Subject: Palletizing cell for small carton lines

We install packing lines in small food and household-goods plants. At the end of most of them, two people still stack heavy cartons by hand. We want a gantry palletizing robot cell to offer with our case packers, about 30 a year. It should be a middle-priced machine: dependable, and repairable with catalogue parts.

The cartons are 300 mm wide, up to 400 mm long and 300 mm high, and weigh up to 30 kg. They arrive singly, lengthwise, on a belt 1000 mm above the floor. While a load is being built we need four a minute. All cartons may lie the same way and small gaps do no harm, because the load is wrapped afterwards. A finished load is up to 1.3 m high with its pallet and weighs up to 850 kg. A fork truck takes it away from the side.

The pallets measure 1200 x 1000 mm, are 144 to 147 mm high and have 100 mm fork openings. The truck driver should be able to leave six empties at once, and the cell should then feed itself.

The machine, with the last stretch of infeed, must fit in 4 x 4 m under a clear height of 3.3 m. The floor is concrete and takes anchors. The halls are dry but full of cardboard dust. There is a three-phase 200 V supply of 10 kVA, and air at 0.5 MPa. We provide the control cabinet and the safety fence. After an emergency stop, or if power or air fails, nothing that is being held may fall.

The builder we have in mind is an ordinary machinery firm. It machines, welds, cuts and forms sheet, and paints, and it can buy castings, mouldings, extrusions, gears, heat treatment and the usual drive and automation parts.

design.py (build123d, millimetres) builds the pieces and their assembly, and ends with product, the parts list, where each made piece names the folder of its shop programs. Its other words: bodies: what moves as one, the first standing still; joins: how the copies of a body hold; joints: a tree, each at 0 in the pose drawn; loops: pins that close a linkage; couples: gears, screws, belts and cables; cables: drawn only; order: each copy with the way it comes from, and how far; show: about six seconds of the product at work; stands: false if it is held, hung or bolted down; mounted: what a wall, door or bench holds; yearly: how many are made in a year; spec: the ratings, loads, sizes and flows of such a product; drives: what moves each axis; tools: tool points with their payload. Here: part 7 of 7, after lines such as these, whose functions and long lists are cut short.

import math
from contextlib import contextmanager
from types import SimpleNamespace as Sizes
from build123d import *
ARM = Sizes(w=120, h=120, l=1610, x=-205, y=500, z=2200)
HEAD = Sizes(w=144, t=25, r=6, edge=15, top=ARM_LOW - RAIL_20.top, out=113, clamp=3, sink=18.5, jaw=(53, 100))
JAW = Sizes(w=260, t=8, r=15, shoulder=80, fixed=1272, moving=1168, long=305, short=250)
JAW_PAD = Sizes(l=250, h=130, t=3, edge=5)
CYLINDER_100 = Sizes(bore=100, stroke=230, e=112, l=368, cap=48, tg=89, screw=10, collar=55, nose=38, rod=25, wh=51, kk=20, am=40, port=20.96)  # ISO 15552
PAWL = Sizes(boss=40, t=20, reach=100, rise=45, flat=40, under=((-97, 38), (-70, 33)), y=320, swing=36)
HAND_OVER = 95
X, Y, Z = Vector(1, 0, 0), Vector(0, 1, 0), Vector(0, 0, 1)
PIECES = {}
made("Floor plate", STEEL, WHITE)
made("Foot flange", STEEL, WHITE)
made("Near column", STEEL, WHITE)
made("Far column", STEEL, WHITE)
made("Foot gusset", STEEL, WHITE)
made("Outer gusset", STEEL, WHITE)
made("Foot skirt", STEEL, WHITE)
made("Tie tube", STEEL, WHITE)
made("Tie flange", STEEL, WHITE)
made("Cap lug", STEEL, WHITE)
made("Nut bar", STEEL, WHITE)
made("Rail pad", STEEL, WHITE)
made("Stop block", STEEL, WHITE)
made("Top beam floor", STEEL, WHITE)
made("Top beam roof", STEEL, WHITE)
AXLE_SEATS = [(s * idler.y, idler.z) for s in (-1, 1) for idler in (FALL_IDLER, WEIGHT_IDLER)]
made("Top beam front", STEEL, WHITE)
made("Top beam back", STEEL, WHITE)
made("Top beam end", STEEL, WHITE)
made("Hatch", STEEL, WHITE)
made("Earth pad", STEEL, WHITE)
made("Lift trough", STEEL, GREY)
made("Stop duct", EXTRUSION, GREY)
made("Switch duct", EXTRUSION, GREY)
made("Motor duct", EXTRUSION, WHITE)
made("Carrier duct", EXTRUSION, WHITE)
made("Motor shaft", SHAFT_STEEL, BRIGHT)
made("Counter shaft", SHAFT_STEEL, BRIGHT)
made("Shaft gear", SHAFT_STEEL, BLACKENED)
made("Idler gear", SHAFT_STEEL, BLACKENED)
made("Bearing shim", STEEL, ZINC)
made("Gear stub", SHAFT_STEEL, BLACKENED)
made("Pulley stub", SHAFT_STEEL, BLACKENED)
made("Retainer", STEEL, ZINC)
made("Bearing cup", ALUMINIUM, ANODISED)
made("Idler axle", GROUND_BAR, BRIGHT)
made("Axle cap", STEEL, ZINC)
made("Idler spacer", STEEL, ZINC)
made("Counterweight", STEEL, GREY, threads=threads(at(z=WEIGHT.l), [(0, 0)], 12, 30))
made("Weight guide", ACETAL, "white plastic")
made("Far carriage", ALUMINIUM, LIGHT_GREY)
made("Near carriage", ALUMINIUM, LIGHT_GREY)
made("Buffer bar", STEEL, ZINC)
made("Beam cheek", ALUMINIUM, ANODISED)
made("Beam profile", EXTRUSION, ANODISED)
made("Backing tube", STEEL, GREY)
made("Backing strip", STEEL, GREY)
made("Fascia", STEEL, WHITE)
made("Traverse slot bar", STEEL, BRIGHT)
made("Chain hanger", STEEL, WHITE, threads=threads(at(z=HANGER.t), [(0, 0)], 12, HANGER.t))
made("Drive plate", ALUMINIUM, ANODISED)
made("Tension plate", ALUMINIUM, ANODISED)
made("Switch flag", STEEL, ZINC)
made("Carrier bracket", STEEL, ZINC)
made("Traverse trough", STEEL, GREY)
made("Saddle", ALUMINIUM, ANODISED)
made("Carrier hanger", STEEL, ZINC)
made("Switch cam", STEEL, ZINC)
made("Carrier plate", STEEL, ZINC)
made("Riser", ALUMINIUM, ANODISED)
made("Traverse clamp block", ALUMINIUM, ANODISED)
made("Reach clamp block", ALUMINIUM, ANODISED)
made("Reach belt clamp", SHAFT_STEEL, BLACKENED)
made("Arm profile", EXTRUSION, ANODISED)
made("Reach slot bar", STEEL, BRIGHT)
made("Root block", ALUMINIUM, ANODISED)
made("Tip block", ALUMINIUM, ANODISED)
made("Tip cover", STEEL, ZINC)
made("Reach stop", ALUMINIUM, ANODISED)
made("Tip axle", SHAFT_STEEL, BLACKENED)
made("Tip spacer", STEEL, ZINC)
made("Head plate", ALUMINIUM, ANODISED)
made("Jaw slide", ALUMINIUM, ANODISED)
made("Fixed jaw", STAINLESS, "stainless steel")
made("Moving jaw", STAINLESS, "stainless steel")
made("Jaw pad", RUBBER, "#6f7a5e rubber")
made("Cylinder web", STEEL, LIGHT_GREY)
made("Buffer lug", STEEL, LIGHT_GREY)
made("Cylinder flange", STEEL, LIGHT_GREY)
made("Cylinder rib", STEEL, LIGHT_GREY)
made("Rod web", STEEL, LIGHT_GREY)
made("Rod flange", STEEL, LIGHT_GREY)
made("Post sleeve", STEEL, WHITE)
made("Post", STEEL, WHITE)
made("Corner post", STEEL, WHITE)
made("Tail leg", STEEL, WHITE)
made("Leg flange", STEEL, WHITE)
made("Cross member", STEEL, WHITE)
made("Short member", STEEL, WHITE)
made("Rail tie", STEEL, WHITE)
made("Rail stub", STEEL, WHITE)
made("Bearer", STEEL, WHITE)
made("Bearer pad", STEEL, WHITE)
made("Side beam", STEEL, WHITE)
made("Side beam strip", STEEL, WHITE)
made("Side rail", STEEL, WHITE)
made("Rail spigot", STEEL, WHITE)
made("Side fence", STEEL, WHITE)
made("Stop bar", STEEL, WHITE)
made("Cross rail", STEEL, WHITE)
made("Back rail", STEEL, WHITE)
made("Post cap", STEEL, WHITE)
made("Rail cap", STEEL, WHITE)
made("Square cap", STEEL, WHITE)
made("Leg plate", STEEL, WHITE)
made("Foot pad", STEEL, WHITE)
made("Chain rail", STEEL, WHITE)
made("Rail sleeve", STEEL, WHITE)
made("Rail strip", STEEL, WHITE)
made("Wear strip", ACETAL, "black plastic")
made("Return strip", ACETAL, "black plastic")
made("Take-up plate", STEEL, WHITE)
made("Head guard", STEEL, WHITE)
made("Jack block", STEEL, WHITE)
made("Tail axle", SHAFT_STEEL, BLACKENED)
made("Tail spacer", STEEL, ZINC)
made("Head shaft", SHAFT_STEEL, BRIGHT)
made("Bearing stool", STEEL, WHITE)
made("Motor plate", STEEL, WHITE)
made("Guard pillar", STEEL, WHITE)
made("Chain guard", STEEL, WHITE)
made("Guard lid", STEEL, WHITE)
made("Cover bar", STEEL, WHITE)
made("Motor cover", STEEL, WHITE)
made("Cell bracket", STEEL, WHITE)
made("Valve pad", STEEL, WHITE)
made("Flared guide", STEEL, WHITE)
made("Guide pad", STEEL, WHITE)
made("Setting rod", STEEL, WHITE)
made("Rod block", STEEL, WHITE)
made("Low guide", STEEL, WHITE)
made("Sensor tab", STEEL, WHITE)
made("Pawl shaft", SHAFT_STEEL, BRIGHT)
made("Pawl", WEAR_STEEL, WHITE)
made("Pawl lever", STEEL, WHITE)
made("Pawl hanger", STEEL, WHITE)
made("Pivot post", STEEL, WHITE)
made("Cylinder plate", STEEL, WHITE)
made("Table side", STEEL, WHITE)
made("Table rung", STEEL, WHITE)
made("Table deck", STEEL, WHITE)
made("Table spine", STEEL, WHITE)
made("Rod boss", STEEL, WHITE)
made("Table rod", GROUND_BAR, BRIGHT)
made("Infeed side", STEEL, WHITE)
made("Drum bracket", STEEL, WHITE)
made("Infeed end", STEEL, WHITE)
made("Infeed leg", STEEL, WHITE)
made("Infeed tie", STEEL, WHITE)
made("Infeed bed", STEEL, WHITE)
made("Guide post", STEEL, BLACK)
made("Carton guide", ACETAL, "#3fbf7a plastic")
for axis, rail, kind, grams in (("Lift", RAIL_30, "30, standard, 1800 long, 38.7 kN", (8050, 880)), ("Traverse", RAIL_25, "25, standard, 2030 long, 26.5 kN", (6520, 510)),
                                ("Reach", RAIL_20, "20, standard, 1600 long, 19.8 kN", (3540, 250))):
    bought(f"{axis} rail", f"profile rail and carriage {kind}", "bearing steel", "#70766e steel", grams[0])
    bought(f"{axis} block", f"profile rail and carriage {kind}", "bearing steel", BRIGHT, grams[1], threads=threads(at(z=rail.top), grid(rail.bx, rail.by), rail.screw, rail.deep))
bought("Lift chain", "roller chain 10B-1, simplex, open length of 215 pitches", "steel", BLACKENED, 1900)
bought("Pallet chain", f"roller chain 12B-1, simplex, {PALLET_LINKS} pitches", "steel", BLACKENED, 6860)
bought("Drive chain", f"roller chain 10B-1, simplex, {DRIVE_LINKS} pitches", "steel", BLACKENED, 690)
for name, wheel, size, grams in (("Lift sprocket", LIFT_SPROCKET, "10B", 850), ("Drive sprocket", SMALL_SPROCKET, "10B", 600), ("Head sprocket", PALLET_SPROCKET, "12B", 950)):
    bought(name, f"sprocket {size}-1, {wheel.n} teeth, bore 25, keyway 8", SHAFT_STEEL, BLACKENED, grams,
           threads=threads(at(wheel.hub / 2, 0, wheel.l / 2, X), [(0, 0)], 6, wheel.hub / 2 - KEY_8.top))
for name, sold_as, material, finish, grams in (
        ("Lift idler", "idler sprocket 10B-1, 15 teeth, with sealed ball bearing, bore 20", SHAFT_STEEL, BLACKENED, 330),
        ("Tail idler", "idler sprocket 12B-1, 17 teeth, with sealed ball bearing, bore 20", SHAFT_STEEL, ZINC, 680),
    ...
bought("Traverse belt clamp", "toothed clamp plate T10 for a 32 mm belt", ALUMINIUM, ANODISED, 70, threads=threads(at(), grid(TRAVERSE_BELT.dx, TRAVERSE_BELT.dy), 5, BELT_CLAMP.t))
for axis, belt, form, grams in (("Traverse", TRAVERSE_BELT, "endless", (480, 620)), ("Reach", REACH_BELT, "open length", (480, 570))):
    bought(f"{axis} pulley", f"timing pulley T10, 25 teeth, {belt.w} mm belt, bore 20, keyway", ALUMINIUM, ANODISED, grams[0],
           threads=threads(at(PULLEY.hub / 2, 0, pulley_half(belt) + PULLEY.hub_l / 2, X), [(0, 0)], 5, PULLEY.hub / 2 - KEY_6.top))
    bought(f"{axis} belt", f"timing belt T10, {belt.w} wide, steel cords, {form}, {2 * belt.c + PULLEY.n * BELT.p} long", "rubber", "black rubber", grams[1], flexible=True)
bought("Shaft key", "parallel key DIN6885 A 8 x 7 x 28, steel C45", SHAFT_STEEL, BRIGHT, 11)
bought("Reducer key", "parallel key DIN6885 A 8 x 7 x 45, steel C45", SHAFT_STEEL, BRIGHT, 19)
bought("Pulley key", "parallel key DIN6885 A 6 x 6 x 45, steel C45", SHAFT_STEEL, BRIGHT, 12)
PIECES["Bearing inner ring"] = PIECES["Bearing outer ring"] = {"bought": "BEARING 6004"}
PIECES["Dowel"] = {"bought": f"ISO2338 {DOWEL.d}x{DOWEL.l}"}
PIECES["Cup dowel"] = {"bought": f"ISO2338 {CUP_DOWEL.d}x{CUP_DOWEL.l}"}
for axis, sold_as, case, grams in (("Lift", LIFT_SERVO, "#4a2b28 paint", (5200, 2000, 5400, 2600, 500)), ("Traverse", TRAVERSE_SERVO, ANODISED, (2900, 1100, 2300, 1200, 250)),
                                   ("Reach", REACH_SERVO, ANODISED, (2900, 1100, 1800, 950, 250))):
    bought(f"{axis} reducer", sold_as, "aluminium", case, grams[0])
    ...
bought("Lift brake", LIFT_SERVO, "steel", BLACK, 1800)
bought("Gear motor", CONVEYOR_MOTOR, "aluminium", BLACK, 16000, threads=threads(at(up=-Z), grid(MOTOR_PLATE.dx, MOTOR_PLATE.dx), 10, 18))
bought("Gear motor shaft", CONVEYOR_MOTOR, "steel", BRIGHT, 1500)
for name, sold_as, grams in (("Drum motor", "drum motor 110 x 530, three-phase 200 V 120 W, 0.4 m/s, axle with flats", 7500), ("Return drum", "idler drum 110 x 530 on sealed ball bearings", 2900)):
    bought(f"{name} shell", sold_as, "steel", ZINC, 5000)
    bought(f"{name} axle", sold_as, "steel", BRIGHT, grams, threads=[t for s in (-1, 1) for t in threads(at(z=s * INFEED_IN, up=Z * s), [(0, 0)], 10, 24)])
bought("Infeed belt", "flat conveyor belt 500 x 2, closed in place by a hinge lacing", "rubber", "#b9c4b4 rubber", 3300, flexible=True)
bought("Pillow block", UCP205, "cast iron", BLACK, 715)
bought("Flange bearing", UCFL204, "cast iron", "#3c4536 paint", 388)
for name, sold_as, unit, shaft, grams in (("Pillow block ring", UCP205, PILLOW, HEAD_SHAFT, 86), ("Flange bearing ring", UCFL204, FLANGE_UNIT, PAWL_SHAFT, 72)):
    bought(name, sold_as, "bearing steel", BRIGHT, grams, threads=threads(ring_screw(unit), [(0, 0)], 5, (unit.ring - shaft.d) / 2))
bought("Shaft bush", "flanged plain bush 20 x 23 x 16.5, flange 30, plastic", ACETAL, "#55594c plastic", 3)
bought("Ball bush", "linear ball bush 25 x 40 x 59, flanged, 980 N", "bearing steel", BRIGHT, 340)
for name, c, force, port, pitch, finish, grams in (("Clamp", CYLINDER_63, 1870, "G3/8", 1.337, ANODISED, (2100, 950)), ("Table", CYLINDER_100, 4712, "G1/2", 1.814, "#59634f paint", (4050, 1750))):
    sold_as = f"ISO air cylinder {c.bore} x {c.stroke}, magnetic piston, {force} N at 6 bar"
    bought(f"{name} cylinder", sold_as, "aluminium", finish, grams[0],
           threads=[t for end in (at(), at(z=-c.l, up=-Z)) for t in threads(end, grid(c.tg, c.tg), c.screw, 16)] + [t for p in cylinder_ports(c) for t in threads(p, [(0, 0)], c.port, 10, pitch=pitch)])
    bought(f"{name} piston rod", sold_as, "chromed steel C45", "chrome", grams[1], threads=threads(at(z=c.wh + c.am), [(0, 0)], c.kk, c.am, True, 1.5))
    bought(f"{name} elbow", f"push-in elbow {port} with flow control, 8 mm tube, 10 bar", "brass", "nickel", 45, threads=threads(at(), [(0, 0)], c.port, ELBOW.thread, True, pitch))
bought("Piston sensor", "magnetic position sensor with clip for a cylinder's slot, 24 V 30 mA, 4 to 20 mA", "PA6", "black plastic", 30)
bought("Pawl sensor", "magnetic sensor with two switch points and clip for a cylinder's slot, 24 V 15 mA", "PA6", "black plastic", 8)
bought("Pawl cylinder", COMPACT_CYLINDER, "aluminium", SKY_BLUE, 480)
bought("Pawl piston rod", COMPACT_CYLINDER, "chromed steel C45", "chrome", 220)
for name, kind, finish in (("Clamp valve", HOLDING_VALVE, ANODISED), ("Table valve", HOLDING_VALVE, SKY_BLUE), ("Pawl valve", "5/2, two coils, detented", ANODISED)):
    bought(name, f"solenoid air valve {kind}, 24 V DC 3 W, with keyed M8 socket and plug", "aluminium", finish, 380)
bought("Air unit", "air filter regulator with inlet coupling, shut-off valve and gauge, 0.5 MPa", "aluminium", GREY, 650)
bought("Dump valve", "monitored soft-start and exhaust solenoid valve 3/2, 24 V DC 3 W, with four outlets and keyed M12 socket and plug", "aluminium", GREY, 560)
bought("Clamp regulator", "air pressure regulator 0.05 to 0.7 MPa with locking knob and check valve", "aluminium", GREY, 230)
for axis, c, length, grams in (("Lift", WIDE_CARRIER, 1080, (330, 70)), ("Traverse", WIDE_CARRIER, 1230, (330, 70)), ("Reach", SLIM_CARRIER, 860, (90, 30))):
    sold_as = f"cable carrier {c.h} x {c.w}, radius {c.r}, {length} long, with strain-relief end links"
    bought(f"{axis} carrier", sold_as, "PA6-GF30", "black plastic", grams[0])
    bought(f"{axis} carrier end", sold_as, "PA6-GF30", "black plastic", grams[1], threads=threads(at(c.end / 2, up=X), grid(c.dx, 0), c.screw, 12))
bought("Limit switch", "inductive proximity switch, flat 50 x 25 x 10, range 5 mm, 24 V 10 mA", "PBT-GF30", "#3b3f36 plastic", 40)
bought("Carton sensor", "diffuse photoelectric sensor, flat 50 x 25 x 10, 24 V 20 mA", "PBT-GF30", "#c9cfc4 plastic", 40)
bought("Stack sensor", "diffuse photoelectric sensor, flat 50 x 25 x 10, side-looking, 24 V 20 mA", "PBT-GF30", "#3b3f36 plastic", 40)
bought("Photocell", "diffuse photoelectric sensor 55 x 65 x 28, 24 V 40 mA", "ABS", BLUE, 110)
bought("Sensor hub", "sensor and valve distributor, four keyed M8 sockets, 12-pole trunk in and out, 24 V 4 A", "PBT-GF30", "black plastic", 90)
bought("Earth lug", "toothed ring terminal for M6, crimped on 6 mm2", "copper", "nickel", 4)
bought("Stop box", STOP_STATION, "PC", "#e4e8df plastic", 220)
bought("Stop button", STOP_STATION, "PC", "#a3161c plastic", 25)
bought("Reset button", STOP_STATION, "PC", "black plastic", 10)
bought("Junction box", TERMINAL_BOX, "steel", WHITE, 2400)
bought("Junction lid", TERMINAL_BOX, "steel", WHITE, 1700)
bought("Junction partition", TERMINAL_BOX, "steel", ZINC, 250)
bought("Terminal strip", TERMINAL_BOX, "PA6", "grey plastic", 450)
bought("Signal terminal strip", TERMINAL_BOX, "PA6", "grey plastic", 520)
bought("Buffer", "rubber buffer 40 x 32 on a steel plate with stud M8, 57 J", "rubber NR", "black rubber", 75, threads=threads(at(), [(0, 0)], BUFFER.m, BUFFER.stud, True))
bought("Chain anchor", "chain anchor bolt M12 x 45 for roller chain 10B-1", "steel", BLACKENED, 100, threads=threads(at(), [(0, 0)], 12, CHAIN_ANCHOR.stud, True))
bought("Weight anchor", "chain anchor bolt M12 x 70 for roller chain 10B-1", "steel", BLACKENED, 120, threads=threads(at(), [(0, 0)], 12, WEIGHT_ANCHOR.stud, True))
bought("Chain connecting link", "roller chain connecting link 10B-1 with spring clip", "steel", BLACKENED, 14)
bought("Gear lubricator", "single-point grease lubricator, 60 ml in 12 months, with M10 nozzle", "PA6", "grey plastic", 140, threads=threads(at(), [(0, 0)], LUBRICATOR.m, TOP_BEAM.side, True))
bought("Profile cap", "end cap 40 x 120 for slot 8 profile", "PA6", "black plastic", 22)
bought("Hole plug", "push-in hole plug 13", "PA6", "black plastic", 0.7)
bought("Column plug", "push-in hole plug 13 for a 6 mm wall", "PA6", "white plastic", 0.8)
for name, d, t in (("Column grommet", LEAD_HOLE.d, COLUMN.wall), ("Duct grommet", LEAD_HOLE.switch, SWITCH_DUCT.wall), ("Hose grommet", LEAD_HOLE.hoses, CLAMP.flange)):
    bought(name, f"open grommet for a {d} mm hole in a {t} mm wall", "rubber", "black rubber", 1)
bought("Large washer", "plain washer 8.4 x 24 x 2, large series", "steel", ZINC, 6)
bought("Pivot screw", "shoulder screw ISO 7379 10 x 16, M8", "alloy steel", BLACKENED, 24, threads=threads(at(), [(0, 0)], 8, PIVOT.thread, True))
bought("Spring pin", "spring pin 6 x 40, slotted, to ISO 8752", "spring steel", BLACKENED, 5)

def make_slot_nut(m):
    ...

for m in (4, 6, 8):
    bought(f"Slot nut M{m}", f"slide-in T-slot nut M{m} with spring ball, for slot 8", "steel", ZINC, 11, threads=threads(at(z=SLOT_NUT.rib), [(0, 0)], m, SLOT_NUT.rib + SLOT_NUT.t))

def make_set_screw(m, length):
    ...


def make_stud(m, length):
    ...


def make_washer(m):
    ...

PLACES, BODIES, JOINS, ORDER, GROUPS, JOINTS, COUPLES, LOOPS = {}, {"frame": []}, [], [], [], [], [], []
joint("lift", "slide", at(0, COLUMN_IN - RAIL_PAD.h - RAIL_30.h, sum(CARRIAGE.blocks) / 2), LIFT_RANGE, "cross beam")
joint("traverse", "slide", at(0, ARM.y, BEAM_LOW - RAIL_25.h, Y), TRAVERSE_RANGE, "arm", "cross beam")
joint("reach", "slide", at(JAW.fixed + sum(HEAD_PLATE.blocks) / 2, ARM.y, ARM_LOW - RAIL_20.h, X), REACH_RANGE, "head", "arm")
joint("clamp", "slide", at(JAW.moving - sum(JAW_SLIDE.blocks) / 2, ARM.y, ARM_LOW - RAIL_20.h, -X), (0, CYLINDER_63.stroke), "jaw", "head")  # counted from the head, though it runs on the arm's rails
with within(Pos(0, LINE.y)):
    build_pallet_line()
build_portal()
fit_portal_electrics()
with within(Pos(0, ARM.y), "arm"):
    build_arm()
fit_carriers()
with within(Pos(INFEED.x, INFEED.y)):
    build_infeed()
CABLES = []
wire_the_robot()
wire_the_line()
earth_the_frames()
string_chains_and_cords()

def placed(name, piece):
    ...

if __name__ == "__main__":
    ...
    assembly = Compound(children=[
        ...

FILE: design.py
        *placed("Set screw M5x8", make_set_screw(5, 8)),  # Set screw M5x8
        *placed("Set screw M6x10", make_set_screw(6, 10)),  # Set screw M6x10
        *placed("Set screw M6x12", make_set_screw(6, 12)),  # Set screw M6x12
        *placed("Set screw M8x12", make_set_screw(8, 12)),  # Set screw M8x12
        *placed("Set screw M8x60", make_set_screw(8, 60)),  # Set screw M8x60
        *placed("Slot nut M4", make_slot_nut(4)),  # Slot nut M4
        *placed("Slot nut M6", make_slot_nut(6)),  # Slot nut M6
        *placed("Slot nut M8", make_slot_nut(8)),  # Slot nut M8
        *placed("Stud M12x160", make_stud(12, 160)),  # Stud M12x160
        *placed("Stud M16x100", make_stud(16, 100)),  # Stud M16x100
        *placed("Washer M10", make_washer(10)),  # Washer M10
        *placed("Washer M16", make_washer(16)),  # Washer M16
    ])


def plain(value):
    """Vectors as lists, and sizes without a float's dust."""
    if isinstance(value, dict):
        return {name: plain(item) for name, item in value.items()}
    if isinstance(value, (list, tuple, Vector)):
        return [plain(item) for item in value]
    return round(value, 5) + 0.0 if isinstance(value, float) else value


GRIP_Z = HEAD.top - HEAD.t - (JAW.long + JAW.short - JAW_PAD.h) / 2 + JAW_PAD.edge

product = plain({
    "name": "Gantry palletizing robot cell",
    "yearly": 30,
    "pieces": PIECES,
    "bodies": BODIES,
    "joins": JOINS,
    "joints": JOINTS,
    "couples": COUPLES,
    "loops": LOOPS,
    "drives": [
        {"joint": "lift", "by": ["Lift stator-1", "Lift rotor-1"], "rated": 2350, "peak": 7000, "speed": 790, "brake": True},
        {"joint": "traverse", "by": ["Traverse stator-1", "Traverse rotor-1"], "rated": 750, "peak": 2200, "speed": 1250},
        {"joint": "reach", "by": ["Reach stator-1", "Reach rotor-1"], "rated": 560, "peak": 1650, "speed": 1250},
        {"joint": "clamp", "by": ["Clamp cylinder-1", "Clamp piston rod-1"], "rated": 1400, "peak": 1680, "speed": 400},
        {"joint": "table", "by": ["Table cylinder-1", "Table piston rod-1"], "rated": 3900, "peak": 4700, "speed": 150},
        {"joint": "right pawls", "by": ["Pawl cylinder-1", "Pawl piston rod-1"], "rated": 25, "peak": 35, "speed": 90},
        {"joint": "left pawls", "by": ["Pawl cylinder-2", "Pawl piston rod-2"], "rated": 25, "peak": 35, "speed": 90},
        {"joint": "pallet chains", "by": ["Gear motor-1", "Gear motor shaft-1"], "rated": 180, "peak": 190, "speed": 216},  # the inverter limits the peak
        {"joint": "infeed", "by": ["Drum motor axle-1", "Drum motor shell-1"], "rated": 15, "peak": 30, "speed": 410},
    ],
    "tools": [{"on": "Fixed jaw-1", "at": [JAW.fixed - JAW_PAD.t, ARM.y, HEAD.top - HEAD.t - JAW.short + JAW_PAD.edge], "payload_kg": 30}],
    # The cabinet (three-phase 200 V, 10 kVA) stands apart; its five cables plug into the junction box on the far column:
    #   power, 17 of 24 poles and earth (15 phases, 2 brake), to the rear strip, which lies under the steel partition
    #   signals, 36 of 46 poles (6 stop and reset, 16 sensor inputs, 8 coils, 3 dump valve, 3 supply), to the front strip
    #   three screened encoder sockets of 6 poles
    # 200 V, 32 A, from the cabinet's 32 A breaker and main contactor, with a breaker for each drive:
    #   lift servo, 2 kW, 11 A, 33 A peak: amplifier 1; 4 x 2.5 + 2 x 0.75 mm2 (12 across), up the motor duct
    #   traverse servo, 1 kW, 5.5 A, 17 A peak: amplifier 2; 4 x 1.5 mm2 (9 across), through the lift carrier
    #   reach servo, 750 W, 4.4 A, 13 A peak: amplifier 3; 4 x 1.5 mm2 (9 across), through the lift and traverse carriers
    #   chain gear motor, 750 W, 3.5 A: inverter; 4 x 1.5 mm2, screened (11 across), along the pallet frame
    #   drum motor, 120 W, 0.8 A: contactor; 4 x 0.75 mm2 (9 across)
    # 5 V, 0.3 A, from each amplifier: its absolute encoder; three screened pairs (7 across) beside the motor's cable
    # 24 V, 5 A, from the cabinet's power supply, fused at 4 A:
    #   lift brake, 0.8 A, applied without power: brake output of amplifier 1; the pair in the motor's cable
    #   six limit switches, two piston sensors, two pawl sensors (open and shut), stack sensor, carton sensor, two photocells: controller inputs; 4 x 0.25 mm2
    #   those on cross beam, arm and head, and the clamp valve, plug into the M8 sockets of two hubs; the trunk, 10 of 12 x 0.25 mm2 (7 across), runs through both
    #   stop button (two channels) and reset button: safety relay; 6 x 0.34 mm2 (6 across)
    # 24 V, 1 A, through the safety relay's contacts:
    #   clamp, table and two pawl valves, two coils each, 0.13 A a coil: controller outputs that are fed from this rail; 4 x 0.34 mm2
    #   dump valve, 0.13 A: straight from the relay, which watches its spool before a reset; 4 x 0.34 mm2
    # The safety relay cuts that rail and the drum motor at once, while amplifiers and inverter brake to rest. After 0.3 s it takes their torque off
    # and drops the main contactor and the lift brake (stop category 1). Without power, the amplifiers brake their motors by shorting the windings.
    # Earth: a core in each motor cable, and 6 mm2 to a lug each on the portal, cross beam, arm, pallet frame and infeed.
    # The cell has no fence of its own; the site's fence switches join the same safety relay.
    # Air, 0.5 MPa, from the air unit through the dump valve, which vents all four supply hoses without power; the clamp has its own regulator.
    # Clamp and table then stand on their trapped air, so nothing drops, until it is let out by hand; loaded pawls rest on their cylinders' end stops.
    # If only the air fails, the non-return valves at the inlets of the clamp and table valves keep it in the cylinders.
    # The table leaves the hand-over only when both pawl sensors say shut. Once the stack sensor sees no pallet, the pawls open and stay open:
    # a new stack is set down on the chains, and the table lifts it to the hand-over.
    # For the truck, a finished load runs 150 back toward the magazine, while all empties are off the chains.
    "cables": CABLES,
    "order": ORDER,
    "show": [
        {"move": {"clamp": 250, "reach": -462, "traverse": 340, "table": 120, "infeed": 300}, "seconds": 0.9},
        {"move": {"lift": -700, "table": CYLINDER_100.stroke, "infeed": 600}, "seconds": 1.1},
        {"move": {"clamp": 200, "right pawls": PAWL.swing, "left pawls": PAWL.swing}, "seconds": 0.4},
        {"move": {"lift": -300, "table": HAND_OVER}, "seconds": 1},
        {"move": {"traverse": -900, "reach": -150, "right pawls": 0, "left pawls": 0}, "seconds": 1.2},
        {"move": {"lift": -1025, "table": 0}, "seconds": 1.1},
        {"move": {"clamp": 250}, "seconds": 0.3},
        {"move": {"lift": -200, "reach": -800, "pallet chains": 240}, "seconds": 1.2},
    ],
    "spec": {
        "grams": 1290000,  # an estimate
        "volts": 200,
        "watts": 4700,
        "loads": [  # the clamp's full force, and six pallets on the table
            {"on": "Fixed jaw-1", "newtons": 1400, "way": X, "at": [JAW.fixed, ARM.y, GRIP_Z]},
            {"on": "Moving jaw-1", "newtons": 1400, "way": -X, "at": [JAW.moving, ARM.y, GRIP_Z]},
            {"on": "Table deck-1", "newtons": 1500, "way": -Z},
        ],
    },
    "stands": False,
    "mounted": [f"{name}-{k + 1}" for name in ("Floor plate", "Foot pad") for k in range(len(PLACES[name]))],
})
